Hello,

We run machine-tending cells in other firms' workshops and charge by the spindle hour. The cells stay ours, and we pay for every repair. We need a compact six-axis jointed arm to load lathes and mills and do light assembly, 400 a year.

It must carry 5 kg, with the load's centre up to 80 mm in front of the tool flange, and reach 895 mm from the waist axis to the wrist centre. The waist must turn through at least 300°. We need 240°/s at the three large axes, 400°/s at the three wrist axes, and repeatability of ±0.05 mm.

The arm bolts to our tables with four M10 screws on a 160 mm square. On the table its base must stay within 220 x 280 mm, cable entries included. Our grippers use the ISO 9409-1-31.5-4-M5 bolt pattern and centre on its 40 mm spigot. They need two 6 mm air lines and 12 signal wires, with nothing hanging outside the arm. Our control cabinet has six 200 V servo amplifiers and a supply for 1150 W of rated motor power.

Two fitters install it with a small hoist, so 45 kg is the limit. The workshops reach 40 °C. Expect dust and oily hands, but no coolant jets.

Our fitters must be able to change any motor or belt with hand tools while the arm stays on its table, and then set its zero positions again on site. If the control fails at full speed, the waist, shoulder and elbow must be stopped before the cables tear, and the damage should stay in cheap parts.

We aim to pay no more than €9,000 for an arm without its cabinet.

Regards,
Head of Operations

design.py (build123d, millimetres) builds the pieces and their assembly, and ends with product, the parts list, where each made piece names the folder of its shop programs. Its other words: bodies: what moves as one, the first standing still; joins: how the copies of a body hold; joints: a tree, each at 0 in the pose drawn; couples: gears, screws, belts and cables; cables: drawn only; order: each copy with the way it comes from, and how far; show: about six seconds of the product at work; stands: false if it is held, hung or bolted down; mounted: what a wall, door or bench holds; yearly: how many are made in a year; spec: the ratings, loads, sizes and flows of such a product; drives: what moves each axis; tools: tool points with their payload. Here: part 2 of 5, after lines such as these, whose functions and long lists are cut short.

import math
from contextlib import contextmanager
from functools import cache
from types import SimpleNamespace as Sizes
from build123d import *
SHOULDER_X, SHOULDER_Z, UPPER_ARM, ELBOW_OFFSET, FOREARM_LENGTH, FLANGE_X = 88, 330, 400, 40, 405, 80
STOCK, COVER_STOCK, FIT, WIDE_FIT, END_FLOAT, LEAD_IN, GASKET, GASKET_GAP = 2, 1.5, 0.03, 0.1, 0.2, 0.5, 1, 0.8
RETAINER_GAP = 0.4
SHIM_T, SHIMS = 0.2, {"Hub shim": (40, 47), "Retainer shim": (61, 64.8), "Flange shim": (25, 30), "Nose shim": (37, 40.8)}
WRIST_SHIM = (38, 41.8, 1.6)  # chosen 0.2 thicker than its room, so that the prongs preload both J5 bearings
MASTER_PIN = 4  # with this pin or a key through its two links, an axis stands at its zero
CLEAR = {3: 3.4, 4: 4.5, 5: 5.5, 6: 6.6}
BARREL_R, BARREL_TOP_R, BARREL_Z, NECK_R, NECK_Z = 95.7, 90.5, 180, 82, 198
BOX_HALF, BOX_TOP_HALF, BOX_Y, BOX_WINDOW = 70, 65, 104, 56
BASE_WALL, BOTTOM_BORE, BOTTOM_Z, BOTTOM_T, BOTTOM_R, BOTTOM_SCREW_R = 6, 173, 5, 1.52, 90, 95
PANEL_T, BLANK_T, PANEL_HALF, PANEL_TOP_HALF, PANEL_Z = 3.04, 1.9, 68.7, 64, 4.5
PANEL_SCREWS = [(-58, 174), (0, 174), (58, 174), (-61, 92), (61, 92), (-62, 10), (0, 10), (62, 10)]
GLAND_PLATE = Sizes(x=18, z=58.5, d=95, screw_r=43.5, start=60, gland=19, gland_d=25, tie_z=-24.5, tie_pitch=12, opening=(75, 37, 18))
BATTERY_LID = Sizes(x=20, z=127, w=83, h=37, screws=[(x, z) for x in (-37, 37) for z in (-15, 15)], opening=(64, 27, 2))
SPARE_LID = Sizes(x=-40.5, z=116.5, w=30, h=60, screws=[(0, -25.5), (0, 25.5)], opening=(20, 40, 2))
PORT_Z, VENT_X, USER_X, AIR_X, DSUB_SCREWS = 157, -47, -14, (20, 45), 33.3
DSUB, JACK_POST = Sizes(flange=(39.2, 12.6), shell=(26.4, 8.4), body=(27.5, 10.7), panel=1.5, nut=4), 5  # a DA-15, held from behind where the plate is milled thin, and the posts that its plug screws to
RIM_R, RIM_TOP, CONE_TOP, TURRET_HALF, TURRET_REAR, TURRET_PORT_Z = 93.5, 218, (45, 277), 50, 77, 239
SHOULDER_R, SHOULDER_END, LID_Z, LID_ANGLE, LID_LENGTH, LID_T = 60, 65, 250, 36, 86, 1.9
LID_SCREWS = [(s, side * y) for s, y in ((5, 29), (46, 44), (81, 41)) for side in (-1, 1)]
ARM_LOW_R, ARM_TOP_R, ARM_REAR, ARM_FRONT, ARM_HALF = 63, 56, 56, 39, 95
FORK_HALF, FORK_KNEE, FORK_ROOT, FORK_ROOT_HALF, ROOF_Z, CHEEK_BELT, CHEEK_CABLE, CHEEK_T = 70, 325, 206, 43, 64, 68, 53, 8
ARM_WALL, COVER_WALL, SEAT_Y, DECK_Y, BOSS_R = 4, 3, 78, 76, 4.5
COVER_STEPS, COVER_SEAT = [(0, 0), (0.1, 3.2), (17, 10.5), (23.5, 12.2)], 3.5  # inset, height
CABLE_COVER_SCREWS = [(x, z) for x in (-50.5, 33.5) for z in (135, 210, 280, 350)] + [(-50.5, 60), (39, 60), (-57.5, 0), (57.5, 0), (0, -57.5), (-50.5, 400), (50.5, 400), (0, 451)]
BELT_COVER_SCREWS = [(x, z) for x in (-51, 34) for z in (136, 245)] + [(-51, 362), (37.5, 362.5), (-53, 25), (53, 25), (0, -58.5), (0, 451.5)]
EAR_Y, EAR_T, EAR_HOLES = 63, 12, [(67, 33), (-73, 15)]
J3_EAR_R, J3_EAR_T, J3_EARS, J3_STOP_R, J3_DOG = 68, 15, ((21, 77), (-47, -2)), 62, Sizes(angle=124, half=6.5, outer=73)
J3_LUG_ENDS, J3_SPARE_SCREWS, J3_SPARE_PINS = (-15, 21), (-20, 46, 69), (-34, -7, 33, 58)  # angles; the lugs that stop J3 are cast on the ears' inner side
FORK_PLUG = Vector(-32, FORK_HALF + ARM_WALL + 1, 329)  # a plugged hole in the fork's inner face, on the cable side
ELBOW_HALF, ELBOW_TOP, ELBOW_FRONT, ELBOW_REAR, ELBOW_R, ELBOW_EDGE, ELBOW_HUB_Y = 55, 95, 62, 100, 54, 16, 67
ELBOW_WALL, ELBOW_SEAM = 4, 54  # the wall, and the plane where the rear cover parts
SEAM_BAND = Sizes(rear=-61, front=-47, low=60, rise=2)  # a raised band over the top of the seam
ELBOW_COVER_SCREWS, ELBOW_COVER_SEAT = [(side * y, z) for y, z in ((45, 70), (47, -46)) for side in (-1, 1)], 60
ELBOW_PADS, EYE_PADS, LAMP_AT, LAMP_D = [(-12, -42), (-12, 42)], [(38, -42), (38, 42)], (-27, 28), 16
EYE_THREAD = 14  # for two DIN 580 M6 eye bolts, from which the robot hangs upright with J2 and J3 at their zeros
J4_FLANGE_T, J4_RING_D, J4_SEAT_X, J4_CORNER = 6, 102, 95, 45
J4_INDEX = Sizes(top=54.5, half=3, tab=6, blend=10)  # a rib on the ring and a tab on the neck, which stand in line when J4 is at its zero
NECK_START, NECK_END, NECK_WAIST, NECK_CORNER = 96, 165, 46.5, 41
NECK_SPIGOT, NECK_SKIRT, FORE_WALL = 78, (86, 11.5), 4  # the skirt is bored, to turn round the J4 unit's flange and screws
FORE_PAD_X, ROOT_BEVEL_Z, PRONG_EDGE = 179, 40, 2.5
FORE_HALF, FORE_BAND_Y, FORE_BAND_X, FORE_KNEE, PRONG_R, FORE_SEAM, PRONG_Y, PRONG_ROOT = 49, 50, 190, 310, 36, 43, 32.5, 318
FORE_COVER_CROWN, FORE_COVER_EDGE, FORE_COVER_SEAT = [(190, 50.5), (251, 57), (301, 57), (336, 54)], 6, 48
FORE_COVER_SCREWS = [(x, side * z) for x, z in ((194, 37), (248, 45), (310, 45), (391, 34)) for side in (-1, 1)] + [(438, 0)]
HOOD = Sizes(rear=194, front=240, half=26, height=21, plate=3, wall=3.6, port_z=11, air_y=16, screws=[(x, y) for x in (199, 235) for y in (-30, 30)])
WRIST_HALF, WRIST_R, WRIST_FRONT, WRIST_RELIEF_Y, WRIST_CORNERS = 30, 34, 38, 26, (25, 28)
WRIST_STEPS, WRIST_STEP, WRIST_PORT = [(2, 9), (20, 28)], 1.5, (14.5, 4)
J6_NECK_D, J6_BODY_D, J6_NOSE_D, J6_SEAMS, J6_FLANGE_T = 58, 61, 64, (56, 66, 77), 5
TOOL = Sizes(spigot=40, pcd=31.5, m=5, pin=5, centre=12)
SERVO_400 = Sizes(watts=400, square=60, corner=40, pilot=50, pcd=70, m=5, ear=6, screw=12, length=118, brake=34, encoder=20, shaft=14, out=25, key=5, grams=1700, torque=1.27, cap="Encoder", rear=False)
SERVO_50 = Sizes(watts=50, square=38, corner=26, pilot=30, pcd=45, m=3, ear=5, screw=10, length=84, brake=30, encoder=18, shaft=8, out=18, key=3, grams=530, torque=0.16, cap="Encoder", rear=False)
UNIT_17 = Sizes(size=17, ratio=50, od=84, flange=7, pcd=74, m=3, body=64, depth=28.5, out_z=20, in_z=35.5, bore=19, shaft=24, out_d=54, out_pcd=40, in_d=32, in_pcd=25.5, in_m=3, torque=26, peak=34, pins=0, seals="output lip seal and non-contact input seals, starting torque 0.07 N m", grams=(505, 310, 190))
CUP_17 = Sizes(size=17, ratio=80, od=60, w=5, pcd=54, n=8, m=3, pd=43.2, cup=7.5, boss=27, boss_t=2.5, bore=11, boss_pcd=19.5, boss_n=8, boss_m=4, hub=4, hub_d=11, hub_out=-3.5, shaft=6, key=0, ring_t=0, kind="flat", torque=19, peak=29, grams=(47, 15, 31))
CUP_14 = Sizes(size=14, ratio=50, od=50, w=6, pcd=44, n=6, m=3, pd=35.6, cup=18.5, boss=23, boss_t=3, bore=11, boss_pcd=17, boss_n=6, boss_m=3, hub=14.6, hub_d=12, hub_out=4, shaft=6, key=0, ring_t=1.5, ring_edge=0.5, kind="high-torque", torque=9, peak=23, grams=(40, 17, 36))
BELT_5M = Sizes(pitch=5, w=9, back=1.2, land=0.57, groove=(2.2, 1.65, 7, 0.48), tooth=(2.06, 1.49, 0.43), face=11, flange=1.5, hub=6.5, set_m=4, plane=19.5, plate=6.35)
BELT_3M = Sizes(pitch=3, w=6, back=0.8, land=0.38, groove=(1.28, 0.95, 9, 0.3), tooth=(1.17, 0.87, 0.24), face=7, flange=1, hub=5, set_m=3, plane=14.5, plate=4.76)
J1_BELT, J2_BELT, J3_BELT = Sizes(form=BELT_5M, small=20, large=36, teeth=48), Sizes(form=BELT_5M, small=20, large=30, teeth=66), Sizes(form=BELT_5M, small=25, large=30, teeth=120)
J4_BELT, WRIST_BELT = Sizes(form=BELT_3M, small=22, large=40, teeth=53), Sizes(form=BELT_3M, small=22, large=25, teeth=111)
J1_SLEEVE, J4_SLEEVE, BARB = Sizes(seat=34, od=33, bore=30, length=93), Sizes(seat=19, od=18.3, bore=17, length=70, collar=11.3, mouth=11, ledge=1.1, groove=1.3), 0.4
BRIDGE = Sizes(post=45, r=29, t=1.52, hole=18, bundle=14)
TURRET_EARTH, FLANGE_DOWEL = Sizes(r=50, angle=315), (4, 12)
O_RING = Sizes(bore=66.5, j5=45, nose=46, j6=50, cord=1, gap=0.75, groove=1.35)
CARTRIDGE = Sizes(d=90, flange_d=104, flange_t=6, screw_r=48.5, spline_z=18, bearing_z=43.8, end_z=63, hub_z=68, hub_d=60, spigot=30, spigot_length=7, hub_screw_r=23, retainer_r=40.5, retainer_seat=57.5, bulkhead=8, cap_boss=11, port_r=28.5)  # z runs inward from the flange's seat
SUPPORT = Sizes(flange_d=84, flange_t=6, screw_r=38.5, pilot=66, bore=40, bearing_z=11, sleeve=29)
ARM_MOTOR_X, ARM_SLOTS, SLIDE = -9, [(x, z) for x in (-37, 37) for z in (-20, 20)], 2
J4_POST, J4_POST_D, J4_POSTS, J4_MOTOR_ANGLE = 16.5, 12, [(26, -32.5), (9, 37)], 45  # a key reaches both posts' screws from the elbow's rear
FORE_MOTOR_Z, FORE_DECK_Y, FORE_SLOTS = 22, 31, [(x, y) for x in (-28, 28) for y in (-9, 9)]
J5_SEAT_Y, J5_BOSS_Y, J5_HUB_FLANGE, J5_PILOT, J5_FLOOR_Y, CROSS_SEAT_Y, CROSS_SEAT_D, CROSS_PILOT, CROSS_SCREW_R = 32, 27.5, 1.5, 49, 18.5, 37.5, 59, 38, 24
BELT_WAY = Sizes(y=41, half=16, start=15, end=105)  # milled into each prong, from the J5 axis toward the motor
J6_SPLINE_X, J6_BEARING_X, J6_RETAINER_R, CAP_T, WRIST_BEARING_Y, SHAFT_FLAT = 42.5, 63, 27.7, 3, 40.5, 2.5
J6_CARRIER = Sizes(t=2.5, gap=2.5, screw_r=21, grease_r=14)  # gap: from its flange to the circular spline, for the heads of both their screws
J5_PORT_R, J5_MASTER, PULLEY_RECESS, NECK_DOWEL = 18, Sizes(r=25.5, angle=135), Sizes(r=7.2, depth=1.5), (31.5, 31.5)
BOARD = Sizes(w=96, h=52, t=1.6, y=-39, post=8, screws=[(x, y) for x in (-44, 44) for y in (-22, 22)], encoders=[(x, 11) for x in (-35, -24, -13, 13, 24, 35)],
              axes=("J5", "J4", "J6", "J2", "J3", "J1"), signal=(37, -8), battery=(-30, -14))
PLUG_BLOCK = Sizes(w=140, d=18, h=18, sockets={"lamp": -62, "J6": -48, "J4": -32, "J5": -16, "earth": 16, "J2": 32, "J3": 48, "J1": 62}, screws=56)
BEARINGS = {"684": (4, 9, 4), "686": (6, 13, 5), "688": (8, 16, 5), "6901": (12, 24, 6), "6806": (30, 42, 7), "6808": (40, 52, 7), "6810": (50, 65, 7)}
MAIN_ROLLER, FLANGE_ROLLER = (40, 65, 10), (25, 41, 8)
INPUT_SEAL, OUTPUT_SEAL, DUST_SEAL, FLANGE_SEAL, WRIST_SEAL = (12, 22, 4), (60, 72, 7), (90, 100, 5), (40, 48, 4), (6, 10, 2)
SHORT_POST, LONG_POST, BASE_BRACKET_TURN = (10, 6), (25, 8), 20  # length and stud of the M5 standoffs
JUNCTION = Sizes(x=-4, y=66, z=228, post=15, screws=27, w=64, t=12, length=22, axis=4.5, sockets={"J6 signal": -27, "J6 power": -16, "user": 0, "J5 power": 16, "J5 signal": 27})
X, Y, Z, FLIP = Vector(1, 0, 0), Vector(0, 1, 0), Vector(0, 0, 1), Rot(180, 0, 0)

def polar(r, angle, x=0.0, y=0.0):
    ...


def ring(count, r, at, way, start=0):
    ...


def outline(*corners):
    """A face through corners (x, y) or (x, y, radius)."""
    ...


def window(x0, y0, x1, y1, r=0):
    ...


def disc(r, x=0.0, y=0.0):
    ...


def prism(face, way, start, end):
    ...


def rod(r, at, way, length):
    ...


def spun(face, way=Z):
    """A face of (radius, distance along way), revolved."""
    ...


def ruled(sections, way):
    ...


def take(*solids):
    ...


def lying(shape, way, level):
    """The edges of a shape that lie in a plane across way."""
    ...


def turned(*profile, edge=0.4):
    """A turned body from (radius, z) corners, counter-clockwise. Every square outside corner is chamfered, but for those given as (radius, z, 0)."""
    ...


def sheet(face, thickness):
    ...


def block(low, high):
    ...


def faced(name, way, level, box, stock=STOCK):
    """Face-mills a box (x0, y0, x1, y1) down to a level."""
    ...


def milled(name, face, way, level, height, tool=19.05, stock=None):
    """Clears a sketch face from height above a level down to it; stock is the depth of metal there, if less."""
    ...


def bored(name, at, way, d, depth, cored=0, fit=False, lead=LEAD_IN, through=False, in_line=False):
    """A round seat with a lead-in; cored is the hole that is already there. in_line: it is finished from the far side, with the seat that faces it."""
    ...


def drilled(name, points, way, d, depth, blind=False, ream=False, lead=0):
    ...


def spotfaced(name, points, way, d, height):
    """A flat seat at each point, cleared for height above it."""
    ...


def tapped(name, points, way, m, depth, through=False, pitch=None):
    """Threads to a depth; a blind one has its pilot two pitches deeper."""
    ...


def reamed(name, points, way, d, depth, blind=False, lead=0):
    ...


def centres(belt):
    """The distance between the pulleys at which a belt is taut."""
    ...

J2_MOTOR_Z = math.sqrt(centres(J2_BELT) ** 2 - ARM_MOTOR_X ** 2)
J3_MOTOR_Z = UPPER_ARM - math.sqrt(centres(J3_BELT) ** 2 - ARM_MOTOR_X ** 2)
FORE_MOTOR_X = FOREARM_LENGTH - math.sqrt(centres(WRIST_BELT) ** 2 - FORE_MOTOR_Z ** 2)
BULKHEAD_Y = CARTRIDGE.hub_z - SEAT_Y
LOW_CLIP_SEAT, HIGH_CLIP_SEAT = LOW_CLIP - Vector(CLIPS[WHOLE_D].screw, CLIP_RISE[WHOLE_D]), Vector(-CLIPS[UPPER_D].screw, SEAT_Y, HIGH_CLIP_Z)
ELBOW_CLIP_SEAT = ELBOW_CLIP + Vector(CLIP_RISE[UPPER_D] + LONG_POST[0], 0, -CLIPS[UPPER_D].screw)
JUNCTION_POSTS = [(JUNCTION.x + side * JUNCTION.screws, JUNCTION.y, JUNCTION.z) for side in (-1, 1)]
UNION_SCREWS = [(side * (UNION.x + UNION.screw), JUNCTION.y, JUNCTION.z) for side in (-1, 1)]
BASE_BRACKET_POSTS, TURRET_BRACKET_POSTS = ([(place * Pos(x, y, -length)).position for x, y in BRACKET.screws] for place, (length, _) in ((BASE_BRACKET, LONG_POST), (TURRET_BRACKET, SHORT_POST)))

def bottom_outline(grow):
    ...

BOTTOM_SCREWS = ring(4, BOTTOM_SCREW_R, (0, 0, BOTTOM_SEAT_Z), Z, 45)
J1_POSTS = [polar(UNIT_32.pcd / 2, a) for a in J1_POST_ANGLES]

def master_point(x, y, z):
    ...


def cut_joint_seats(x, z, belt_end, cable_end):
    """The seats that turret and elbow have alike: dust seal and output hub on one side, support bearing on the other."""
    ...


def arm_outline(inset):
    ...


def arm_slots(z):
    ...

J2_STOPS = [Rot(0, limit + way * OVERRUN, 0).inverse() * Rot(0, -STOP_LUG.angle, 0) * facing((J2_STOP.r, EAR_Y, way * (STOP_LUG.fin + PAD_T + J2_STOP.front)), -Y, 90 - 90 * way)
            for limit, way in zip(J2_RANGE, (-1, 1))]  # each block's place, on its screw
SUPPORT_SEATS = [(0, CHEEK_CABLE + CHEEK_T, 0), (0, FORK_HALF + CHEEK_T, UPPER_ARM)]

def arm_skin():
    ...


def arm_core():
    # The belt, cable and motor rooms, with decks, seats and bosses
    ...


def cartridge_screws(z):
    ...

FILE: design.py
def make_upper_arm():
    c, s = CARTRIDGE, SUPPORT
    with BuildSketch() as top_seat:  # round the two cover bosses that stand in the elbow's seat
        add(disc(c.flange_d / 2 + 0.5, 0, UPPER_ARM))
        add([disc(BOSS_R + 0.4, x, z) for x, z in BELT_COVER_SCREWS if math.hypot(x, z - UPPER_ARM) < 55], mode=Mode.SUBTRACT)
        fillet([v for v in top_seat.vertices() if v.X < c.flange_d / 2], 3.3)
    with BuildPart() as arm:
        add(arm_skin())
        take(arm_core())
        for way, screws in ((-Y, BELT_COVER_SCREWS), (Y, CABLE_COVER_SCREWS)):
            faced("cover face", way, way.Y * ARM_HALF, (-ARM_LOW_R - 2, -ARM_LOW_R - 2, ARM_LOW_R + 2, UPPER_ARM + ARM_TOP_R + 2))
            tapped("cover screws", [(x, way.Y * ARM_HALF, z) for x, z in screws], way, 4, 9)
        bored("shoulder cartridge seat", (0, -SEAT_Y - 3, 0), -Y, c.flange_d + 1, 3, cored=c.d - 2 * STOCK, lead=0)
        milled("elbow cartridge seat", top_seat.face(), -Y, -SEAT_Y, ARM_HALF - SEAT_Y, 6.35)
        milled("motor deck", window(-ARM_REAR + ARM_WALL + 0.3, J2_MOTOR_Z - 33, ARM_FRONT - ARM_WALL - 0.3, J2_MOTOR_Z + 28.5, 4), -Y, -DECK_Y, 3, 6.35)
        milled("motor deck", window(-ARM_REAR + ARM_WALL + 0.3, J3_MOTOR_Z - 28.5, ARM_FRONT - ARM_WALL - 0.3, J3_MOTOR_Z + 33, 4), -Y, -DECK_Y, 3, 6.35)
        tapped("motor plates", arm_slots(J2_MOTOR_Z) + arm_slots(J3_MOTOR_Z), -Y, 4, 9, through=True)
        for z, cheek, seat in zip((0, UPPER_ARM), (CHEEK_BELT, FORK_HALF), SUPPORT_SEATS):
            bored("cartridge pilot", (0, -SEAT_Y, z), -Y, c.d, SEAT_Y - cheek, cored=c.d - 2 * STOCK, fit=True, through=True)
            tapped("cartridge screws", cartridge_screws(z), -Y, 4, SEAT_Y - cheek, through=True)
            reamed("cartridge dowels", ring(2, c.screw_r, (0, -SEAT_Y, z), -Y), -Y, FLANGE_DOWEL[0] + FIT, SEAT_Y - cheek)
            bored("support hub seat", Vector(seat) + Y * 3, Y, s.flange_d + 4, 3, cored=s.pilot - 2 * STOCK, lead=0)
            bored("support hub pilot", seat, Y, s.pilot, CHEEK_T, cored=s.pilot - 2 * STOCK, fit=True, through=True, in_line=True)
            tapped("support hub screws", ring(6, s.screw_r, seat, Y), Y, 4, CHEEK_T, through=True)
            reamed("mastering hole", [master_point(*seat)], Y, MASTER_PIN, CHEEK_T)
        for x, y, z in (LOW_CLIP_SEAT, HIGH_CLIP_SEAT):
            milled("clip seat", window(x - 10, z - 11, 14, z + 11, 4.8), Y, y, 2, 9.525)
            tapped("clip screw", [(x, y, z)], Y, 5, 8.5)
        milled("junction seat", window(JUNCTION.x - JUNCTION.screws - 6, JUNCTION.z - 10, JUNCTION.x + JUNCTION.screws + 6, JUNCTION.z + 10, 4.8), Y, JUNCTION.y, 2, 9.525)
        tapped("junction and air unions", JUNCTION_POSTS + UNION_SCREWS, Y, 3, 6.5)
        tapped("fork plug", [FORK_PLUG], Y, 4, ARM_WALL + 2, through=True)
        tapped("stop blocks", [stop.position + Y * EAR_T for stop in J2_STOPS], Y, 6, EAR_T, through=True)
        drilled("spare holes", [(x, EAR_Y + EAR_T, z) for x, z in EAR_HOLES], Y, 4, EAR_T)
        screws, pins = ([(x, -FORK_HALF - J3_EAR_T, z) for x, z in (polar(J3_STOP_R, a, 0, UPPER_ARM) for a in angles)] for angles in (J3_SPARE_SCREWS, J3_SPARE_PINS))
        tapped("spare stops", screws, -Y, 6, 9)  # for blocks that cut the range of J3
        drilled("spare pin holes", pins, -Y, 4, 6, blind=True)
    return arm.part


# Covers of the upper arm, drawn with their rim on z = 0; hand is 1 on the belt side and -1 on the cable side

def handed(face, hand):
    return face if hand > 0 else -face.mirror(Plane.YZ)


def arm_cover_skin(hand):
    return ruled([(handed(arm_outline(inset), hand), z or -COVER_STOCK) for inset, z in COVER_STEPS], Z)


def arm_cover_core(screws, hand):
    with BuildPart() as core:
        add(ruled([(handed(arm_outline(inset), hand), z) for inset, z in ((ARM_WALL - 0.3, -3), (ARM_WALL, 1.3), (17.8, 7.4), (24, COVER_STEPS[-1][1] - COVER_WALL))], Z))
        take(*[Solid.make_cone(7.2, 7.8, 14, Plane((hand * x, z, -4))) for x, z in screws])
    return core.part


def arm_cover(screws, hand):
    with BuildPart() as cover:
        add(arm_cover_skin(hand))
        take(arm_cover_core(screws, hand))
        faced("rim", -Z, 0, (-ARM_LOW_R - 2, -ARM_LOW_R - 2, ARM_LOW_R + 2, UPPER_ARM + ARM_TOP_R + 2), COVER_STOCK)
        drilled("screws", [(hand * x, z, 0) for x, z in screws], -Z, CLEAR[4], COVER_SEAT)
        spotfaced("screw seats", [(hand * x, z, COVER_SEAT) for x, z in screws], Z, 12, 8)
    return cover.part


def make_belt_cover():
    return arm_cover(BELT_COVER_SCREWS, 1)


def make_cable_cover():
    return arm_cover(CABLE_COVER_SCREWS, -1)


def gasket(outer, inner, screws, m, boss):
    with BuildSketch() as band:
        add(outer)
        add(inner, mode=Mode.SUBTRACT)
        with Locations(*screws):
            Circle(boss)
        add(outer, mode=Mode.INTERSECT)
        with Locations(*screws):
            Circle(m / 2 + 0.2, mode=Mode.SUBTRACT)
    with BuildPart() as seal:
        sheet(band.face(), GASKET)
    return seal.part


def make_belt_gasket():
    return gasket(arm_outline(0.2), arm_outline(ARM_WALL), BELT_COVER_SCREWS, 4, 5.5)


def make_cable_gasket():
    return gasket(handed(arm_outline(0.2), -1), handed(arm_outline(ARM_WALL), -1), [(-x, z) for x, z in CABLE_COVER_SCREWS], 4, 5.5)


# Elbow

@cache
def elbow_body(inset):
    """Housing and rear cover as one smooth body, open at the front."""
    i, r, front = inset, ELBOW_R - inset, ELBOW_FRONT + 20
    profile = outline((front, ELBOW_TOP - i), (-40 + 0.4 * i, ELBOW_TOP - i, 25 - i), (i - ELBOW_REAR, 45 - 0.5 * i, 60 - i), (i - ELBOW_REAR, -r, 30 - i), (front, -r))
    body = prism(profile, Y, i - ELBOW_HALF, ELBOW_HALF - i)
    return body.fillet(ELBOW_EDGE - i, [e for side in (-1, 1) for e in lying(body, Y, side * (ELBOW_HALF - i)) if e.center().X < front - 1])


def elbow_chin(inset):
    """What is cut away under the front flange, down to the barrel round the axis."""
    r, z, half = ELBOW_R - inset + 0.05, ELBOW_OFFSET - ELBOW_HALF + inset, ELBOW_HALF - inset + 0.05
    with BuildPart() as chin:
        add(prism(window(0, -80, 110, 5), Y, -80, 80))
        take(prism(window(-half, z, half, 40, ELBOW_EDGE - inset), X, -1, 120), rod(r, (0, -90, 0), Y, 180))
    return chin.solids()


def seam_band():
    b = SEAM_BAND
    return elbow_body(0).moved(Pos(0, 0, b.rise)) & prism(window(b.rear, b.low, b.front, ELBOW_TOP + 10), Y, -80, 80)


J4_CORNERS = [(y, ELBOW_OFFSET + z) for y in (-J4_CORNER, J4_CORNER) for z in (-J4_CORNER, J4_CORNER)]


@cache
def elbow_skin():
    with BuildPart() as skin:
        add([elbow_body(0), seam_band()])
        take(*elbow_chin(0))
        add(prism(window(-ELBOW_SEAM - STOCK, -100, ELBOW_FRONT + STOCK, 120), Y, -80, 80), mode=Mode.INTERSECT)
        add([rod(ELBOW_R - 0.5, (0, side * 30, 0), Y * side, ELBOW_HUB_Y - 30) for side in (-1, 1)])
        add([rod(7, (x, y, ELBOW_TOP - 8), Z, 9.5) for x, y in ELBOW_PADS + EYE_PADS])
        add(prism(window(ELBOW_R - 3, -J3_DOG.half, J3_DOG.outer, J3_DOG.half, 1).moved(Rot(0, 0, J3_DOG.angle)), Y, -ELBOW_HUB_Y, -ELBOW_HALF + 3))
        take(*[rod(9, (40, side * (ELBOW_HALF + 8), 42), Z, 60) for side in (-1, 1)])
    return skin.part


@cache
def elbow_core():
    # The room for the J4 motor, with the bulkhead that the J3 output is screwed to
    c = CARTRIDGE
    with BuildPart() as core:
        add(elbow_body(ELBOW_WALL))
        take(*elbow_chin(ELBOW_WALL))
        add(prism(window(-ELBOW_SEAM - 12, -100, ELBOW_FRONT + 12, 120), Y, -80, 80), mode=Mode.INTERSECT)
        take(prism(outline((-ELBOW_SEAM + 6, -60), (60, -60), (60, 4), (34, 4), (24, 26), (2, 36), (2, 100), (-20, 100), (-ELBOW_SEAM + 6, 20)), Y, BULKHEAD_Y, BULKHEAD_Y + 6))
        take(rod(c.hub_d / 2 + 1, (0, BULKHEAD_Y - 1.5, 0), Y, c.bulkhead + 3))
        take(*[rod(6.5, (ELBOW_FRONT - 15, y, z), X, 15 + STOCK) for y, z in J4_CORNERS], *[rod(5.5, (-ELBOW_SEAM + 8, y, z), -X, 8 + STOCK) for y, z in ELBOW_COVER_SCREWS])
        take(*[rod(6, (x, y, ELBOW_TOP - 8.5), Z, 9) for x, y in ELBOW_PADS], *[Solid.make_cone(4.5, 8, EYE_THREAD + 2, Plane((x, y, ELBOW_TOP - EYE_THREAD - 3.5))) for x, y in EYE_PADS])
        add([rod(r, (0, y, 0), Y, length) for r, y, length in ((c.d / 2, -ELBOW_HUB_Y - 10, 48), (c.spigot / 2 - STOCK, -20, 30), (28, 40, 38), (c.d / 2 + 1, 28, ELBOW_HUB_Y - 40))])
        x, y, z = ELBOW_CLIP_SEAT
        take(prism(window(y - 6, z - 6, ELBOW_HUB_Y - 8, z + 6, 5), X, x - 1.5, ELBOW_R))
    return core.part


def make_elbow():
    with BuildPart() as elbow:
        add(elbow_skin())
        take(elbow_core())
        cut_joint_seats(0, 0, ELBOW_HUB_Y, ELBOW_HUB_Y)
        faced("front face", X, ELBOW_FRONT, (-ELBOW_HALF - 2, -20, ELBOW_HALF + 2, ELBOW_TOP + 2))
        bored("J4 housing pilot", (ELBOW_FRONT, 0, ELBOW_OFFSET), X, J4_RING_D + 1, 3.5, cored=J4_RING_D - 2, lead=0)
        tapped("J4 housing screws", [(ELBOW_FRONT, y, z) for y, z in J4_CORNERS], X, 5, 11.5)
        milled("cover face", window(-ELBOW_HALF - 12, -ELBOW_R - 12, ELBOW_HALF + 12, ELBOW_TOP + 8, 10), -X, -ELBOW_SEAM, 4, stock=STOCK)
        tapped("cover screws", [(-ELBOW_SEAM, y, z) for y, z in ELBOW_COVER_SCREWS], -X, 4, 8, through=True)
        spotfaced("clip post seat", [ELBOW_CLIP_SEAT], -X, 13, 2)
        tapped("clip post", [ELBOW_CLIP_SEAT], -X, 5, LONG_POST[1] + 1.2)
        spotfaced("lamp seat", [(*LAMP_AT, ELBOW_TOP - 0.5)], Z, 22, 3)
        tapped("lamp", [(*LAMP_AT, ELBOW_TOP - 0.5)], Z, LAMP_D, 6, through=True, pitch=1)
        tapped("equipment pads", [(x, y, ELBOW_TOP + 1.5) for x, y in ELBOW_PADS], Z, 4, 6)
        tapped("lifting eyes", [(x, y, ELBOW_TOP + 1.5) for x, y in EYE_PADS], Z, 6, EYE_THREAD)
    return elbow.part


ELBOW_COVER_X = -ELBOW_SEAM - GASKET_GAP


@cache
def elbow_cover_skin():
    with BuildPart() as skin:
        add([elbow_body(0), seam_band()])
        split(bisect_by=Plane.YZ.offset(ELBOW_COVER_X + COVER_STOCK), keep=Keep.BOTTOM)
    return skin.part


@cache
def elbow_cover_core():
    with BuildPart() as core:
        add(elbow_body(ELBOW_WALL - 0.5))
        split(bisect_by=Plane.YZ.offset(ELBOW_COVER_X + COVER_STOCK), keep=Keep.BOTTOM)
        take(*[rod(8.7, (-30, y, z), -X, 90) for y, z in ELBOW_COVER_SCREWS])
    return core.part


def make_elbow_cover():
    seats = [(-ELBOW_COVER_SEAT, y, z) for y, z in ELBOW_COVER_SCREWS]
    with BuildPart() as cover:
        add(elbow_cover_skin())
        take(elbow_cover_core())
        faced("rim", X, ELBOW_COVER_X, (-ELBOW_HALF - 2, -ELBOW_R - 2, ELBOW_HALF + 2, ELBOW_TOP), COVER_STOCK)
        spotfaced("screw channels", seats, -X, 12, ELBOW_REAR - ELBOW_COVER_SEAT)
        drilled("screws", seats, -X, CLEAR[4], ELBOW_COVER_SEAT + ELBOW_COVER_X)
    return cover.part


def make_elbow_gasket():
    outer, inner = (Face(Wire(lying(elbow_body(i).split(Plane.YZ.offset(-ELBOW_SEAM)), X, -ELBOW_SEAM))).moved(Location(Plane.YZ.offset(-ELBOW_SEAM)).inverse()) for i in (0.2, ELBOW_WALL))
    return gasket(*[f if f.normal_at().Z > 0 else -f for f in (outer, inner)], ELBOW_COVER_SCREWS, 4, 5.5)


MASTER_SLOT = window(-MASTER_PIN / 2, -J4_RING_D / 2 - 7, MASTER_PIN / 2, 3.5 - J4_RING_D / 2, 1.6)  # under the seam of J4, for a key
J4_POST_PLACES = [(Rot(0, 0, J4_MOTOR_ANGLE) * Pos(a, b)).position for a, b in J4_POSTS]


def make_j4_housing():
    """On the J4 axis, with z = 0 on the elbow's front face."""
    u, half, top, edge = UNIT_17, ELBOW_HALF, J4_SEAT_X - ELBOW_FRONT, ELBOW_HALF + 13
    rib, foot = J4_INDEX, J4_RING_D / 2 - 3
    with BuildSketch() as ring_plan:
        Circle(J4_RING_D / 2)
        add(mirrored((rib.half + rib.top - foot, foot), (rib.half, rib.top)))
        fillet([v for v in ring_plan.vertices() if foot < v.Y < J4_RING_D / 2], rib.blend)
    with BuildPart() as housing:
        block((-half - 1, -half - 1, -3), (half + 1, half + 1, top))
        milled("ring", window(-edge, -edge - 9, edge, edge + 9, 10) - ring_plan.face(), Z, J4_FLANGE_T, top - J4_FLANGE_T)
        bored("reducer pilot", (0, 0, top), Z, u.body, top + 3, fit=True, through=True)
        tapped("reducer screws", ring(12, u.pcd / 2, (0, 0, top), Z), Z, 3, 10)
        milled("mastering slot", MASTER_SLOT, Z, top - 4, 4, 3.175)
        drilled("corner screws", [(y, z - ELBOW_OFFSET, J4_FLANGE_T) for y, z in J4_CORNERS], Z, CLEAR[5], J4_FLANGE_T + 3)
        milled("spigot", window(-edge, -edge, edge, edge, 10) - disc(J4_RING_D / 2 + 0.45), -Z, 0, 3)
        milled("flange", window(-edge - 9, -edge - 9, edge + 9, edge + 9, 10) - window(-half, -half, half, half, ELBOW_EDGE), -Z, J4_FLANGE_T + 0.5, J4_FLANGE_T + 0.5)
        bored("motor side recess", (0, 0, -3), -Z, J4_RING_D - 5, 3, cored=u.body, lead=0)
        tapped("motor posts", J4_POST_PLACES, -Z, 4, 9.5)
    return housing.part


# Forearm

NECK_CORNERS = [(y, z) for y in (-NECK_CORNER, NECK_CORNER) for z in (-NECK_CORNER, NECK_CORNER)]
J4_OUTPUT_X, NECK_BULKHEAD, NECK_SCREW_X = J4_SEAT_X + UNIT_17.out_z, 6, NECK_END - 7


@cache
def neck_skin():
    r = J4_RING_D / 2
    with BuildPart() as skin:
        add(spun(outline((0, NECK_START - STOCK), (r, NECK_START - STOCK), (r, NECK_START + 2), (NECK_WAIST + 0.5, NECK_START + 9, 14), (NECK_WAIST - 1.5, NECK_END - 4), (0, NECK_END - 4)), X))
        add(ruled([(window(-h, -h + 1, h, h - 1, 7), x) for h, x in ((30, 112), (FORE_BAND_Y, NECK_END - 3), (FORE_BAND_Y, NECK_END + STOCK))], X))
        fillet([e for e in skin.edges() if e.geom_type not in (GeomType.LINE, GeomType.CIRCLE) and 112.5 < e.center().X < NECK_END - 5 and all(abs(math.hypot((e @ t).Y, (e @ t).Z) - NECK_WAIST) < 2 for t in (0, 0.5, 1))], 12)
        add(rod(NECK_SPIGOT / 2 + STOCK, (NECK_END, 0, 0), X, 5))
        add(prism(window(-J4_INDEX.half, NECK_WAIST - 1, J4_INDEX.half, J4_INDEX.top, 1), X, NECK_START - STOCK, NECK_START + J4_INDEX.tab))
    return skin.part


@cache
def neck_core():
    # The rooms on both sides of the bulkhead that the J4 output is screwed to
    back, front, bore = J4_OUTPUT_X - STOCK - 0.8, J4_OUTPUT_X + NECK_BULKHEAD + STOCK, NECK_SPIGOT / 2 - 4
    skirt = NECK_SKIRT[0] / 2 - STOCK
    return spun(outline((0, NECK_START - 10), (skirt, NECK_START - 10), (skirt, back, 3), (7, back), (7, front), (40, front, 5), (40, NECK_END - 14, 5), (bore, NECK_END - 6), (bore, NECK_END + 15), (0, NECK_END + 15)), X)


NECK_SCREWS = ring(12, UNIT_17.out_pcd / 2, (J4_OUTPUT_X + NECK_BULKHEAD, 0, 0), X)
BRIDGE_POSTS = [(side * BRIDGE.r, 0) for side in (-1, 1)]


def make_forearm_neck():
    edge = FORE_BAND_Y + 12
    with BuildPart() as neck:
        add(neck_skin())
        take(neck_core())
        faced("spigot end", X, NECK_END + 3, (-45, -45, 45, 45))
        milled("flange and spigot", window(-edge, -edge, edge, edge, 10) - disc((NECK_SPIGOT - WIDE_FIT) / 2), X, NECK_END, 4)
        bored("screw seat", (J4_OUTPUT_X + NECK_BULKHEAD + 3, 0, 0), X, 2 * BRIDGE.r + 8, 3, cored=14, lead=0)
        bored("sleeve clearance", (J4_OUTPUT_X + NECK_BULKHEAD, 0, 0), X, 2 * J4_SLEEVE.collar + 1.4, NECK_BULKHEAD + 3, cored=14, through=True)
        reamed("forearm dowel", [(NECK_END, *NECK_DOWEL)], X, FLANGE_DOWEL[0] - FIT, 7.5, blind=True)
        faced("rear face", -X, NECK_START, (-J4_RING_D / 2 - 2, -J4_RING_D / 2 - 2, J4_RING_D / 2 + 2, J4_INDEX.top + 2))
        bored("skirt", (NECK_START, 0, 0), -X, *NECK_SKIRT, cored=NECK_SKIRT[0] - 2 * STOCK)
        milled("mastering slot", MASTER_SLOT, -X, NECK_START + 4, 4, 3.175)
        bored("reducer clearance", (J4_OUTPUT_X - 4, 0, 0), -X, UNIT_17.body + 4, 3.3, cored=14, lead=0)
        bored("output pilot", (J4_OUTPUT_X - 0.7, 0, 0), -X, UNIT_17.out_d + FIT, 0.7, cored=14, lead=0)
        drilled("output screws", [p - X * NECK_BULKHEAD for p in NECK_SCREWS], -X, CLEAR[3], NECK_BULKHEAD)
        tapped("bridge posts", [(J4_OUTPUT_X - 0.7, y, z) for y, z in BRIDGE_POSTS], -X, 3, NECK_BULKHEAD + 0.7, through=True)
        spotfaced("screw channels", [(NECK_SCREW_X, y, z) for y, z in NECK_CORNERS], -X, 14, 34)
        drilled("forearm screws", [(NECK_END, y, z) for y, z in NECK_CORNERS], X, CLEAR[5], NECK_END - NECK_SCREW_X)
    return neck.part


def forearm_outline(inset, start):
    h, r = FORE_HALF - inset, PRONG_R - inset
    slope = math.degrees(math.atan2(FORE_HALF, FOREARM_LENGTH - FORE_KNEE) - math.asin(PRONG_R / math.hypot(FORE_HALF, FOREARM_LENGTH - FORE_KNEE)))
    knee, nose = FORE_KNEE - inset * math.tan(math.radians(slope / 2)), FOREARM_LENGTH + r
    corner = r * math.tan(math.radians(45 - slope / 2))
    return outline((start, -h), (knee, -h, 60 - inset), (nose, -corner, r), (nose, corner, r), (knee, h, 60 - inset), (start, h))

def fork_gap(grow):
    """Between the prongs; the root is bevelled above and below."""
    knee, run = ROOT_BEVEL_Z - 0.4 * grow, 20
    return ruled([(window(PRONG_ROOT - grow - back, -PRONG_Y - grow, 480, PRONG_Y + grow, 6 + grow), z) for back, z in ((run, -knee - run), (0, -knee), (0, knee), (run, knee + run))], Z)


def forearm_slots(side):
    return [(FORE_MOTOR_X + a, side * FORE_DECK_Y, -side * FORE_MOTOR_Z + b) for a, b in FORE_SLOTS]


def hood_opening():
    return window(HOOD.rear + 6, -HOOD.half + 5, HOOD.front - 8, HOOD.half - 5, 5)


@cache
def forearm_skin():
    with BuildPart() as skin:
        add(prism(forearm_outline(0, FORE_BAND_X - 5), Y, -FORE_SEAM - STOCK, FORE_SEAM + STOCK))
        take(fork_gap(0))
        fillet([e for side in (-1, 1) for e in lying(skin.part, Y, side * PRONG_Y) if e.center().X > PRONG_ROOT + 15], PRONG_EDGE)
        add(prism(window(-FORE_BAND_Y, -FORE_HALF, FORE_BAND_Y, FORE_HALF, 7), X, NECK_END - STOCK, FORE_BAND_X + 0.5))
        add(rod(CUP_17.od / 2 + 3, (FOREARM_LENGTH, -J5_BOSS_Y, 0), -Y, 7))
        add(prism(window(HOOD.rear - 1, -HOOD.half - 9, HOOD.front + 1, HOOD.half + 9, 4), Z, FORE_HALF - 1, FORE_HALF + 2.5))
    return skin.part


@cache
def forearm_core():
    # The room for the two wrist motors, with their decks. The prongs are solid, and their spring preloads the J5 bearings
    w, prongs = FORE_WALL, window(PRONG_ROOT - FORE_WALL - 1, -FORE_SEAM - STOCK, FOREARM_LENGTH + 2 * PRONG_R, FORE_SEAM + STOCK)
    with BuildPart() as core:
        add(prism(forearm_outline(w, FORE_BAND_X + w), Y, -FORE_BAND_Y - 8, FORE_BAND_Y + 8))
        add(prism(window(w - FORE_BAND_Y + 1, w - FORE_HALF, FORE_BAND_Y - w - 1, FORE_HALF - w, 4), X, NECK_END + 6, FORE_BAND_X + w + 1))
        take(*[prism(window(FORE_BAND_X - 5, -60, FORE_BAND_X + w, 60), Y, side * (FORE_SEAM - 5), side * 70) for side in (-1, 1)])
        take(fork_gap(w), prism(prongs, Z, -FORE_HALF, FORE_HALF))
        for side in (-1, 1):  # decks for the motor plates
            take(*[prism(window(x0, -60, x1, 60), Y, side * (FORE_DECK_Y - 6), side * (FORE_DECK_Y + 1.5)) for x0, x1 in ((FORE_MOTOR_X - 36, FORE_MOTOR_X - 23), (FORE_MOTOR_X + 23, PRONG_ROOT))])
            take(*[rod(4, (x, side * (FORE_SEAM - 10), z), Y * side, 10 + STOCK) for x, z in FORE_COVER_SCREWS])
        take(*[rod(7.5, (NECK_END, y, z), X, 19) for y, z in NECK_CORNERS], *[rod(4, (x, y, FORE_HALF - 8), Z, 8) for x, y in HOOD.screws])
        add(rod(NECK_SPIGOT / 2 - STOCK, (NECK_END - 12, 0, 0), X, 22))
        for way, steps in ((-Y, ((J5_PILOT, J5_BOSS_Y - 5), (CUP_17.od, J5_SEAT_Y + STOCK))), (Y, ((CROSS_PILOT, PRONG_Y - 6), (CROSS_SEAT_D, CROSS_SEAT_Y + STOCK)))):
            add([rod(d / 2 - STOCK, (FOREARM_LENGTH, way.Y * y, 0), way, FORE_BAND_Y - y) for d, y in steps])
        take(*[rod(5.5, (FORE_PAD_X, 0, way.Z * FORE_HALF), -way, 12.5) for way in (Z, -Z)])
        add(prism(hood_opening(), Z, 30, FORE_HALF + 12))
    return core.part


WRIST_BELT_ANGLE = math.degrees(math.atan2(FORE_MOTOR_Z, FORE_MOTOR_X - FOREARM_LENGTH))  # both belts run between the screw heads
J5_SCREWS = ring(CUP_17.n, CUP_17.pcd / 2, (FOREARM_LENGTH, -J5_SEAT_Y, 0), -Y, WRIST_BELT_ANGLE)
CROSS_SCREWS = ring(4, CROSS_SCREW_R, (FOREARM_LENGTH, CROSS_SEAT_Y, 0), Y, WRIST_BELT_ANGLE)
J5_MASTER_AT = ring(1, J5_MASTER.r, (0, 0, 0), Y, WRIST_BELT_ANGLE + J5_MASTER.angle)[0]  # from the wrist centre
HOOD_PAD_Z = FORE_HALF + 1
HOOD_Z = HOOD_PAD_Z + GASKET_GAP


def make_forearm():
    with BuildPart() as forearm:
        add(forearm_skin())
        take(forearm_core())
        for side in (-1, 1):
            way = Y * side
            milled("cover face", window(FORE_BAND_X - 0.5, -FORE_HALF - 12, FOREARM_LENGTH + PRONG_R + 12, FORE_HALF + 14, 10), way, side * FORE_SEAM, 8)
            tapped("cover screws", [(x, side * FORE_SEAM, z) for x, z in FORE_COVER_SCREWS], way, 3, 6.5)
            z = -side * FORE_MOTOR_Z
            milled("motor deck", window(FORE_MOTOR_X - 37, z - 18.5, FORE_MOTOR_X + 37, z + 18.5, 4), way, side * FORE_DECK_Y, 6, 6.35)
            tapped("motor plate", forearm_slots(side), way, 3, 6, through=True)
            belt_way = window(BELT_WAY.start, -BELT_WAY.half, BELT_WAY.end, BELT_WAY.half, 6.4).moved(Pos(FOREARM_LENGTH, 0) * Rot(0, 0, -side * WRIST_BELT_ANGLE))
            milled("belt way", belt_way, way, side * BELT_WAY.y, FORE_SEAM - BELT_WAY.y, 12.7)
        bored("J5 reducer seat", (FOREARM_LENGTH, -FORE_SEAM, 0), -Y, CUP_17.od, FORE_SEAM - J5_SEAT_Y, cored=J5_PILOT - 2 * STOCK, fit=True, lead=0.3)  # one bore centres hub, circular spline and cap
        bored("J5 hub pilot", (FOREARM_LENGTH, -J5_SEAT_Y, 0), -Y, J5_PILOT, J5_SEAT_Y - J5_BOSS_Y, cored=J5_PILOT - 2 * STOCK, fit=True, through=True, lead=0.3)
        tapped("J5 reducer screws", J5_SCREWS, -Y, 3, J5_SEAT_Y - J5_BOSS_Y, through=True)
        bored("cross shaft hub seat", (FOREARM_LENGTH, FORE_SEAM, 0), Y, CROSS_SEAT_D, FORE_SEAM - CROSS_SEAT_Y, cored=CROSS_PILOT - 2 * STOCK, lead=0)
        bored("cross shaft hub pilot", (FOREARM_LENGTH, CROSS_SEAT_Y, 0), Y, CROSS_PILOT, CROSS_SEAT_Y - PRONG_Y, cored=CROSS_PILOT - 2 * STOCK, fit=True, through=True, in_line=True)
        tapped("cross shaft hub screws", CROSS_SCREWS, Y, 3, CROSS_SEAT_Y - PRONG_Y, through=True)
        reamed("mastering hole", [J5_MASTER_AT + Vector(FOREARM_LENGTH, CROSS_SEAT_Y, 0)], Y, MASTER_PIN, CROSS_SEAT_Y - PRONG_Y)
        faced("rear face", -X, NECK_END, (-FORE_BAND_Y - 2, -FORE_HALF - 2, FORE_BAND_Y + 2, FORE_HALF + 2))
        bored("neck pilot", (NECK_END, 0, 0), -X, NECK_SPIGOT, 6, cored=NECK_SPIGOT - 2 * STOCK, fit=True, through=True)
        tapped("neck screws", [(NECK_END, y, z) for y, z in NECK_CORNERS], -X, 5, 11)
        reamed("neck dowel", [(NECK_END, *NECK_DOWEL)], -X, FLANGE_DOWEL[0] + FIT, 7.5)
        faced("hood pad", Z, HOOD_PAD_Z, (HOOD.rear - 3, -HOOD.half - 11, HOOD.front + 3, HOOD.half + 11), 1.5)
        tapped("hood screws", [(x, y, HOOD_PAD_Z) for x, y in HOOD.screws], Z, 3, 6)
        for way in (Z, -Z):
            tapped("equipment holes", [(FORE_PAD_X, 0, way.Z * FORE_HALF)], way, 6, 7)
    return forearm.part


FORE_COVER_Y = FORE_SEAM + GASKET_GAP


def forearm_cover_body(inset, low):
    """The stepped cover with its rim on z = 0, or the room in it."""
    crown = [(x, y - FORE_COVER_Y - inset, 80 - inset * (1 if y > 55 else -1)) for x, y in FORE_COVER_CROWN]
    with BuildPart() as body:
        add(ruled([(forearm_outline(inset + draft, FORE_BAND_X + inset + draft), z) for draft, z in ((-0.2, -8), (0.5, 20))], Z))  # drafted flanks
        add(prism(outline((180, crown[0][1] - 1), *crown[1:], (460, crown[-1][1]), (460, low - 4), (180, low - 4)), Y, -60, 60), mode=Mode.INTERSECT)
        fillet([e for e in body.edges() if min((e @ 0).Z, (e @ 1).Z) > low - 3 and abs((e @ 0).X - (e @ 1).X) > 0.1], FORE_COVER_EDGE - inset)
        split(bisect_by=Plane.XY.offset(low))
    return body.part


def forearm_cover_skin():
    return forearm_cover_body(0, -COVER_STOCK)


def forearm_cover_core():
    with BuildPart() as core:
        add(forearm_cover_body(COVER_WALL, -3))
        take(*[Solid.make_cone(5.2, 5.8, 18, Plane((x, z, -4))) for x, z in FORE_COVER_SCREWS])
    return core.part


def make_forearm_cover():
    seats = [(x, z, FORE_COVER_SEAT - FORE_COVER_Y) for x, z in FORE_COVER_SCREWS]
    with BuildPart() as cover:
        add(forearm_cover_skin())
        take(forearm_cover_core())
        faced("rim", -Z, 0, (FORE_BAND_X - 2, -FORE_HALF - 2, FOREARM_LENGTH + PRONG_R + 2, FORE_HALF + 2), COVER_STOCK)
        spotfaced("screw seats", seats, Z, 8.5, 10)
        drilled("screws", seats, Z, CLEAR[3], FORE_COVER_SEAT - FORE_COVER_Y)
    return cover.part


def make_forearm_gasket():
    return gasket(forearm_outline(0.2, FORE_BAND_X + 0.2), forearm_outline(FORE_WALL - 0.5, FORE_BAND_X + FORE_WALL - 0.5), FORE_COVER_SCREWS, 3, 4.7)


def hood_body(inset, low):
    h = HOOD
    body = prism(outline((h.rear + inset, low), (h.front - 1.5 * inset, low), (h.front - 1.5 * inset, h.height - inset), (h.rear + inset, h.height - inset, 17 - inset)), Y, inset - h.half, h.half - inset)
    return body.fillet(7 - inset, [e for side in (-1, 1) for e in lying(body, Y, side * (h.half - inset)) if e.center().Z > low + 0.1 and e.center().X < h.front - 6])


@cache
def hood_skin():
    with BuildPart() as skin:
        add(hood_body(0, 0))
        add(prism(window(HOOD.rear - 0.5, -HOOD.half - 8, HOOD.front + 0.5, HOOD.half + 8, 4), Z, -COVER_STOCK, HOOD.plate))
    return skin.part


def hood_core():
    return hood_body(HOOD.wall, -10)


def make_outlet_hood():
    h = HOOD
    with BuildPart() as hood:
        add(hood_skin())
        take(hood_core())
        faced("underside", -Z, 0, (h.rear - 3, -h.half - 10, h.front + 3, h.half + 10), COVER_STOCK)
        drilled("screws", [(x, y, 0) for x, y in h.screws], -Z, CLEAR[3], h.plate)
        tapped("air outlets and user socket", [(h.front, side * h.air_y, h.port_z) for side in (-1, 0, 1)], X, 12, 1.5 * h.wall, through=True, pitch=1)
    return hood.part


def make_hood_gasket():
    return gasket(window(HOOD.rear - 0.3, -HOOD.half - 7.8, HOOD.front + 0.3, HOOD.half + 7.8, 4), hood_opening(), HOOD.screws, 3, 3.5)


# Wrist

WRIST_SCREWS = [(WRIST_FRONT, a * WRIST_CORNERS[0], b * WRIST_CORNERS[1]) for a in (-1, 1) for b in (-1, 1)]
GEAR_ROOM_Y, J6_POCKET_X, CROSS_INNER_Y = 12, J6_SPLINE_X - CUP_14.w - J6_CARRIER.gap - J6_CARRIER.t, WRIST_HALF - BEARINGS["6806"][2]
CROSS_SHOULDER_Y = CROSS_INNER_Y - WRIST_SHIM[2]
WRIST_PORTS = [Vector(*WRIST_PORT, side * WRIST_R) for side in (-1, 1)]  # grease goes in below and out on top, for the mitre gears and the J6 reducer


def make_wrist_housing():
    r, half, front = WRIST_R, WRIST_HALF, WRIST_FRONT
    (_, cross_od, _), (_, main_od, main_w) = BEARINGS["6806"], BEARINGS["6808"]
    barrel = outline((-r, -r, r), (front + 15, -r), (front + 15, r), (-r, r, r))
    with BuildPart() as wrist:
        block((-r - 1, -half, -r), (front, half, r))
        for way in (Y, -Y):
            milled("barrel", window(-r - 22, -r - 22, 12, r + 22, 10) - barrel, way, -0.5 * way.Y, half + 0.5)
        bored("cross bearing seat", (0, half, 0), Y, cross_od, half - CROSS_SHOULDER_Y, fit=True)
        bored("gear room", (0, CROSS_SHOULDER_Y, 0), Y, cross_od - 4, CROSS_SHOULDER_Y + GEAR_ROOM_Y, lead=0)
        milled("relief for the prong's boss", window(-r - 12, -r - 12, 10, r + 12, 10) + disc(r + 0.3), -Y, -WRIST_RELIEF_Y, half - WRIST_RELIEF_Y)
        bored("main bearing seat", (0, -WRIST_RELIEF_Y, 0), -Y, main_od, main_w, fit=True)
        bored("adapter seat", (0, main_w - WRIST_RELIEF_Y, 0), -Y, main_od - 4, WRIST_RELIEF_Y - main_w - J5_FLOOR_Y, lead=0)
        bored("adapter pilot", (0, -J5_FLOOR_Y, 0), -Y, CUP_17.bore, 3, fit=True, lead=0.3)
        tapped("cup screws", ring(CUP_17.boss_n, CUP_17.boss_pcd / 2, (0, -J5_FLOOR_Y, 0), -Y), -Y, CUP_17.boss_m, J5_FLOOR_Y - GEAR_ROOM_Y, through=True)
        bored("J6 reducer pilot", (front, 0, 0), X, CUP_14.od, front - J6_POCKET_X, fit=True)
        bored("grease passage", (J6_POCKET_X, 0, 0), X, 2 * J6_CARRIER.grease_r + 4, 14, lead=0)
        bored("gear passage", (J6_POCKET_X - 14, 0, 0), X, 23, 6, lead=0)
        tapped("J6 carrier screws", ring(2, J6_CARRIER.screw_r, (J6_POCKET_X, 0, 0), X, 90), X, 3, 6.5)
        tapped("J6 housing screws", WRIST_SCREWS, X, 4, 8.5)
        reamed("mastering hole", [J5_MASTER_AT + Y * half], Y, MASTER_PIN, 6, blind=True)
        for way, port in zip((-Z, Z), WRIST_PORTS):
            for start, end in WRIST_STEPS:
                milled("step", window(start, -half - 6, end, half + 6, 3.2), way, way.Z * (r - WRIST_STEP), WRIST_STEP, 6.35)
            tapped("grease port", [port], way, 5, 7)
            drilled("grease way", [port], way, 3, r - 10)
    return wrist.part


J6_RETAINER_SCREWS = ring(6, J6_RETAINER_R, (0, 0, J6_SEAMS[1]), Z, 30)


def make_j6_housing():
    """Along z, measured from the wrist centre."""
    (_, od, w), (step, end, _), back, top, r = FLANGE_ROLLER, J6_SEAMS, WRIST_FRONT, WRIST_FRONT + J6_FLANGE_T, 44
    nose, seat, groove = J6_BEARING_X + w - RETAINER_GAP, J6_BEARING_X - SHIM_T, O_RING.j6 / 2 + O_RING.groove
    with BuildPart() as housing:
        turned((CUP_14.od / 2, back + O_RING.gap, 0), (groove, back + O_RING.gap), (groove, back, 0), (r, back), (r, top), (J6_NECK_D / 2, top), (J6_NECK_D / 2, step - 2), (J6_BODY_D / 2, step), (J6_BODY_D / 2, end),
               ((O_RING.nose - FIT) / 2, end), ((O_RING.nose - FIT) / 2, nose), (od / 2, nose), (od / 2, seat), (18.5, seat, 0.2), (18.5, J6_SPLINE_X), (CUP_14.od / 2, J6_SPLINE_X))
        tapped("retainer screws", J6_RETAINER_SCREWS, Z, 3, 7)
        milled("square flange", disc(r + 21) - window(-WRIST_HALF, -WRIST_R, WRIST_HALF, WRIST_R, 5), -Z, top + 0.5, J6_FLANGE_T + 0.5, 12.7)
        drilled("corner screws", [(y, z, back) for _, y, z in WRIST_SCREWS], -Z, CLEAR[4], J6_FLANGE_T)
        tapped("reducer screws", ring(CUP_14.n, CUP_14.pcd / 2, (0, 0, J6_SPLINE_X), Z), -Z, 3, 9)
    return housing.part


def make_j6_retainer():
    """It closes on the J6 housing, which takes the pull of its screws; its lip only bends by the shim's nip."""
    (_, face, front), lip, r = J6_SEAMS, J6_BEARING_X + FLANGE_ROLLER[2], J6_NOSE_D / 2
    floor, pilot, root = front - FLANGE_SEAL[2], O_RING.nose / 2, 0.4
    with BuildPart() as retainer:
        turned((pilot, face + O_RING.groove, 0), (pilot + O_RING.gap, face + O_RING.groove), (pilot + O_RING.gap, face, 0.2), (r, face), (r, front - 1.2), (r - 1.2, front), (FLANGE_SEAL[1] / 2, front),
               (FLANGE_SEAL[1] / 2, floor), (21, floor), (18.9, floor - 0.8), (18.9, lip, 0.2), (pilot - root, lip), (pilot, lip - root))
        spotfaced("screw heads", [p + Z * 6 for p in J6_RETAINER_SCREWS], Z, 6, 6)
        drilled("screws", [p + Z * 6 for p in J6_RETAINER_SCREWS], Z, CLEAR[3], 6)
        reamed("mastering hole", ring(1, J6_RETAINER_R, (0, 0, front), Z), Z, MASTER_PIN, 5, blind=True)  # for a gauge on the tool flange
    return retainer.part


def make_tool_flange():
    """The J6 adapter lies flat on its back."""
    (bore, _, w), back, r = FLANGE_ROLLER, J6_BEARING_X, TOOL.spigot / 2
    end, collar = J6_BEARING_X + w, SHIMS["Flange shim"][1] / 2
    with BuildPart() as flange:
        turned((0, back + 3), (CUP_14.bore / 2, back + 3), (CUP_14.bore / 2, back), (bore / 2, back), (bore / 2, end + SHIM_T), (collar, end + SHIM_T), (collar, end + 0.6), (18.5, end + 0.6), (18.5, end + 2), (r, end + 2),
               (r, FLANGE_X), (TOOL.centre / 2, FLANGE_X), (TOOL.centre / 2, FLANGE_X - 5), (0, FLANGE_X - 5))
        tapped("tool screws", ring(4, TOOL.pcd / 2, (0, 0, FLANGE_X), Z, 45), Z, TOOL.m, 5)
        reamed("tool pin", ring(1, TOOL.pcd / 2, (0, 0, FLANGE_X), Z, 90), Z, TOOL.pin, 6, blind=True)
        tapped("cup screws", ring(CUP_14.boss_n, CUP_14.boss_pcd / 2, (0, 0, back), Z), -Z, 3, 6.5)
    return flange.part


# Plates and lids, each drawn on z = 0

def holed(face, *groups):
    """A sketch face with groups of (diameter, points) cut out of it."""
    return face.cut(*[disc(d / 2, *tuple(p)[:2]) for d, points in groups for p in points]).face()


def panel_outline(inset):
    low, top = PANEL_Z + inset, BARREL_Z - 1 - inset
    return outline((inset - PANEL_HALF, low, 3), (PANEL_HALF - inset, low, 3), (PANEL_TOP_HALF - inset, top, 3), (inset - PANEL_TOP_HALF, top, 3))


GLAND_SCREWS = [polar(GLAND_PLATE.screw_r, GLAND_PLATE.start + 90 * k) for k in range(4)]
DSUB_HOLES = [(USER_X + side * DSUB_SCREWS / 2, PORT_Z) for side in (-1, 1)]


def lid_opening(lid):
    w, h, r = lid.opening
    return window(-w / 2, -h / 2, w / 2, h / 2, r)


def dsub_outline(grow):
    w, h = (size / 2 + grow for size in DSUB.shell)
    return outline((1.4 - w, -h, 2 + grow), (w - 1.4, -h, 2 + grow), (w, h, 2 + grow), (-w, h, 2 + grow))


def make_connector_plate():
    g, b, s = GLAND_PLATE, BATTERY_LID, SPARE_LID
    lid_screws = [(lid.x + x, lid.z + z) for lid, screws in ((g, GLAND_SCREWS), (b, b.screws), (s, s.screws)) for x, z in screws]
    with BuildSketch() as blank:
        add(holed(panel_outline(0), (CLEAR[4], PANEL_SCREWS)))
        add([lid_opening(lid).moved(Pos(lid.x, lid.z)) for lid in (g, b, s)], mode=Mode.SUBTRACT)
        add(dsub_outline(1.2).moved(Pos(USER_X, PORT_Z)), mode=Mode.SUBTRACT)
    with BuildPart() as plate:
        sheet(blank.face(), PANEL_T)
        tapped("lids", [(x, z, PANEL_T) for x, z in lid_screws], Z, 3, PANEL_T, through=True)
        drilled("jack posts", [(x, z, PANEL_T) for x, z in DSUB_HOLES], Z, 3.1, PANEL_T)
        tapped("air inlets and vent", [(x, PORT_Z, PANEL_T) for x in (*AIR_X, VENT_X)], Z, 12, PANEL_T, through=True, pitch=1)
        w, h = (size / 2 + 0.6 for size in DSUB.flange)
        milled("user socket recess", window(-w, -h, w, h, 2.4).moved(Pos(USER_X, PORT_Z)), -Z, PANEL_T - DSUB.panel, PANEL_T - DSUB.panel, 4.763)
    return plate.part


def make_connector_gasket():
    return gasket(panel_outline(0.3), window(-BOX_WINDOW - 3.5, 16, BOX_WINDOW + 3.5, BARREL_Z - 11, 6), PANEL_SCREWS, 4, 5)


def flat_piece(face, thickness):
    with BuildPart() as plate:
        sheet(face, thickness)
    return plate.part


def make_gland_plate():
    g = GLAND_PLATE
    return flat_piece(holed(disc(g.d / 2), (CLEAR[3], GLAND_SCREWS), (g.gland_d + 0.4, [(-g.gland, 0), (g.gland, 0)]), (3, [(k * g.tie_pitch, g.tie_z) for k in range(-2, 3)])), BLANK_T)


def blank_lid(lid):
    return flat_piece(holed(window(-lid.w / 2, -lid.h / 2, lid.w / 2, lid.h / 2, 2), (3.2, lid.screws)), BLANK_T)


def make_battery_lid():
    return blank_lid(BATTERY_LID)


def make_spare_lid():
    return blank_lid(SPARE_LID)


def make_gland_gasket():
    return gasket(disc(GLAND_PLATE.d / 2 - 0.3), lid_opening(GLAND_PLATE), GLAND_SCREWS, 3, 3)


def lid_gasket(lid):
    return gasket(window(0.2 - lid.w / 2, 0.2 - lid.h / 2, lid.w / 2 - 0.2, lid.h / 2 - 0.2, 2), lid_opening(lid), lid.screws, 3, 3)


def make_battery_gasket():
    return lid_gasket(BATTERY_LID)


def make_spare_gasket():
    return lid_gasket(SPARE_LID)


BOARD_POSTS = [(x, BOARD.y + y) for x, y in BOARD.screws]
BLOCK_SCREWS = [(-PLUG_BLOCK.screws, 0), (PLUG_BLOCK.screws, 0)]


def make_bottom_plate():
    return flat_piece(holed(bottom_outline(0), (CLEAR[3], [*BOTTOM_SCREWS, *BOARD_POSTS, *BLOCK_SCREWS])), BOTTOM_T)


def make_bottom_gasket():
    return gasket(bottom_outline(-0.2), disc(BOTTOM_BORE / 2), [(p.X, p.Y) for p in BOTTOM_SCREWS], 3, 3)


def lid_outline(inset):
    half, end = TURRET_HALF - 1 - inset, LID_LENGTH - inset
    return outline((inset, 15 - half, 4), (14 + inset, -half, 6), (end, -half, 4), (end, half, 4), (14 + inset, half, 6), (inset, half - 15, 4))


def make_turret_lid():
    return flat_piece(holed(lid_outline(0), (CLEAR[4], LID_SCREWS)), LID_T)


def make_turret_gasket():
    return gasket(lid_outline(0.3), window(13, -36, LID_LENGTH - 13, 36, 8), LID_SCREWS, 4, 4.4)


# Motor plates and the encoder board

def motor_holes(servo):
    return [polar(servo.pcd / 2, 45 + 90 * k) for k in range(4)]


def motor_plate(face, servo, form, slots, m, angle, posts=()):
    """Centred on the motor; its slots, at an angle, let it slide to tension the belt."""
    with BuildSketch() as blank:
        add(holed(face, (servo.pilot + 0.4, [(0, 0)])))
        with Locations(*slots):
            SlotCenterToCenter(2 * SLIDE, CLEAR[m], rotation=angle, mode=Mode.SUBTRACT)
    with BuildPart() as plate:
        sheet(blank.face(), form.plate)
        tapped("motor screws", [(x, y, form.plate) for x, y in (*motor_holes(servo), *posts)], Z, servo.m, form.plate, through=True)
    return plate.part


def mirrored(*corners):
    """An outline from its corners on the +x side, listed upward."""
    return outline(*corners, *[(-x, *rest) for x, *rest in corners[::-1]])


J1_SLOTS = [(x, y - centres(J1_BELT)) for x, y in J1_POSTS]
J4_SLOTS = [(u - centres(J4_BELT), v) for u, v in J4_POSTS]


def make_j1_motor_plate():
    """The harness bracket hangs under one of its wings."""
    face = mirrored((30, -31, 6), (46, -56, 6), (60, -56, 6), (73, -42, 6), (73, -24, 6), (55, 5, 6), (32, 24.5, 6), (26.5, 30, 4))
    return motor_plate(face, SERVO_400, BELT_5M, J1_SLOTS, 5, 90, [(p.X, p.Y - centres(J1_BELT)) for p in BASE_BRACKET_POSTS])


def make_arm_motor_plate():
    return motor_plate(mirrored((30.5, -30.5, 3), (30.5, -27.5, 0), (42.4, -27.5, 4), (42.4, 27.5, 4), (30.5, 27.5, 0), (30.5, 30.5, 3)), SERVO_400, BELT_5M, ARM_SLOTS, 4, 90)


def make_j4_motor_plate():
    face = outline((-19.5, -20.5, 3), (-13.5, -38.5, 3), (2, -38.5, 3), (2, -29, 0), (19.5, -19.5, 4), (19.5, 19.5, 4), (-15, 43, 3), (-32, 43, 3), (-32, 32, 3), (-19.5, 18, 0))
    return motor_plate(face, SERVO_50, BELT_3M, J4_SLOTS, 4, 0)


def make_wrist_motor_plate():
    return motor_plate(mirrored((20.5, -20.5, 3), (20.5, -14.5, 0), (35, -14.5, 3), (35, 14.5, 3), (20.5, 14.5, 0), (20.5, 20.5, 3)), SERVO_50, BELT_3M, FORE_SLOTS, 3, 0)
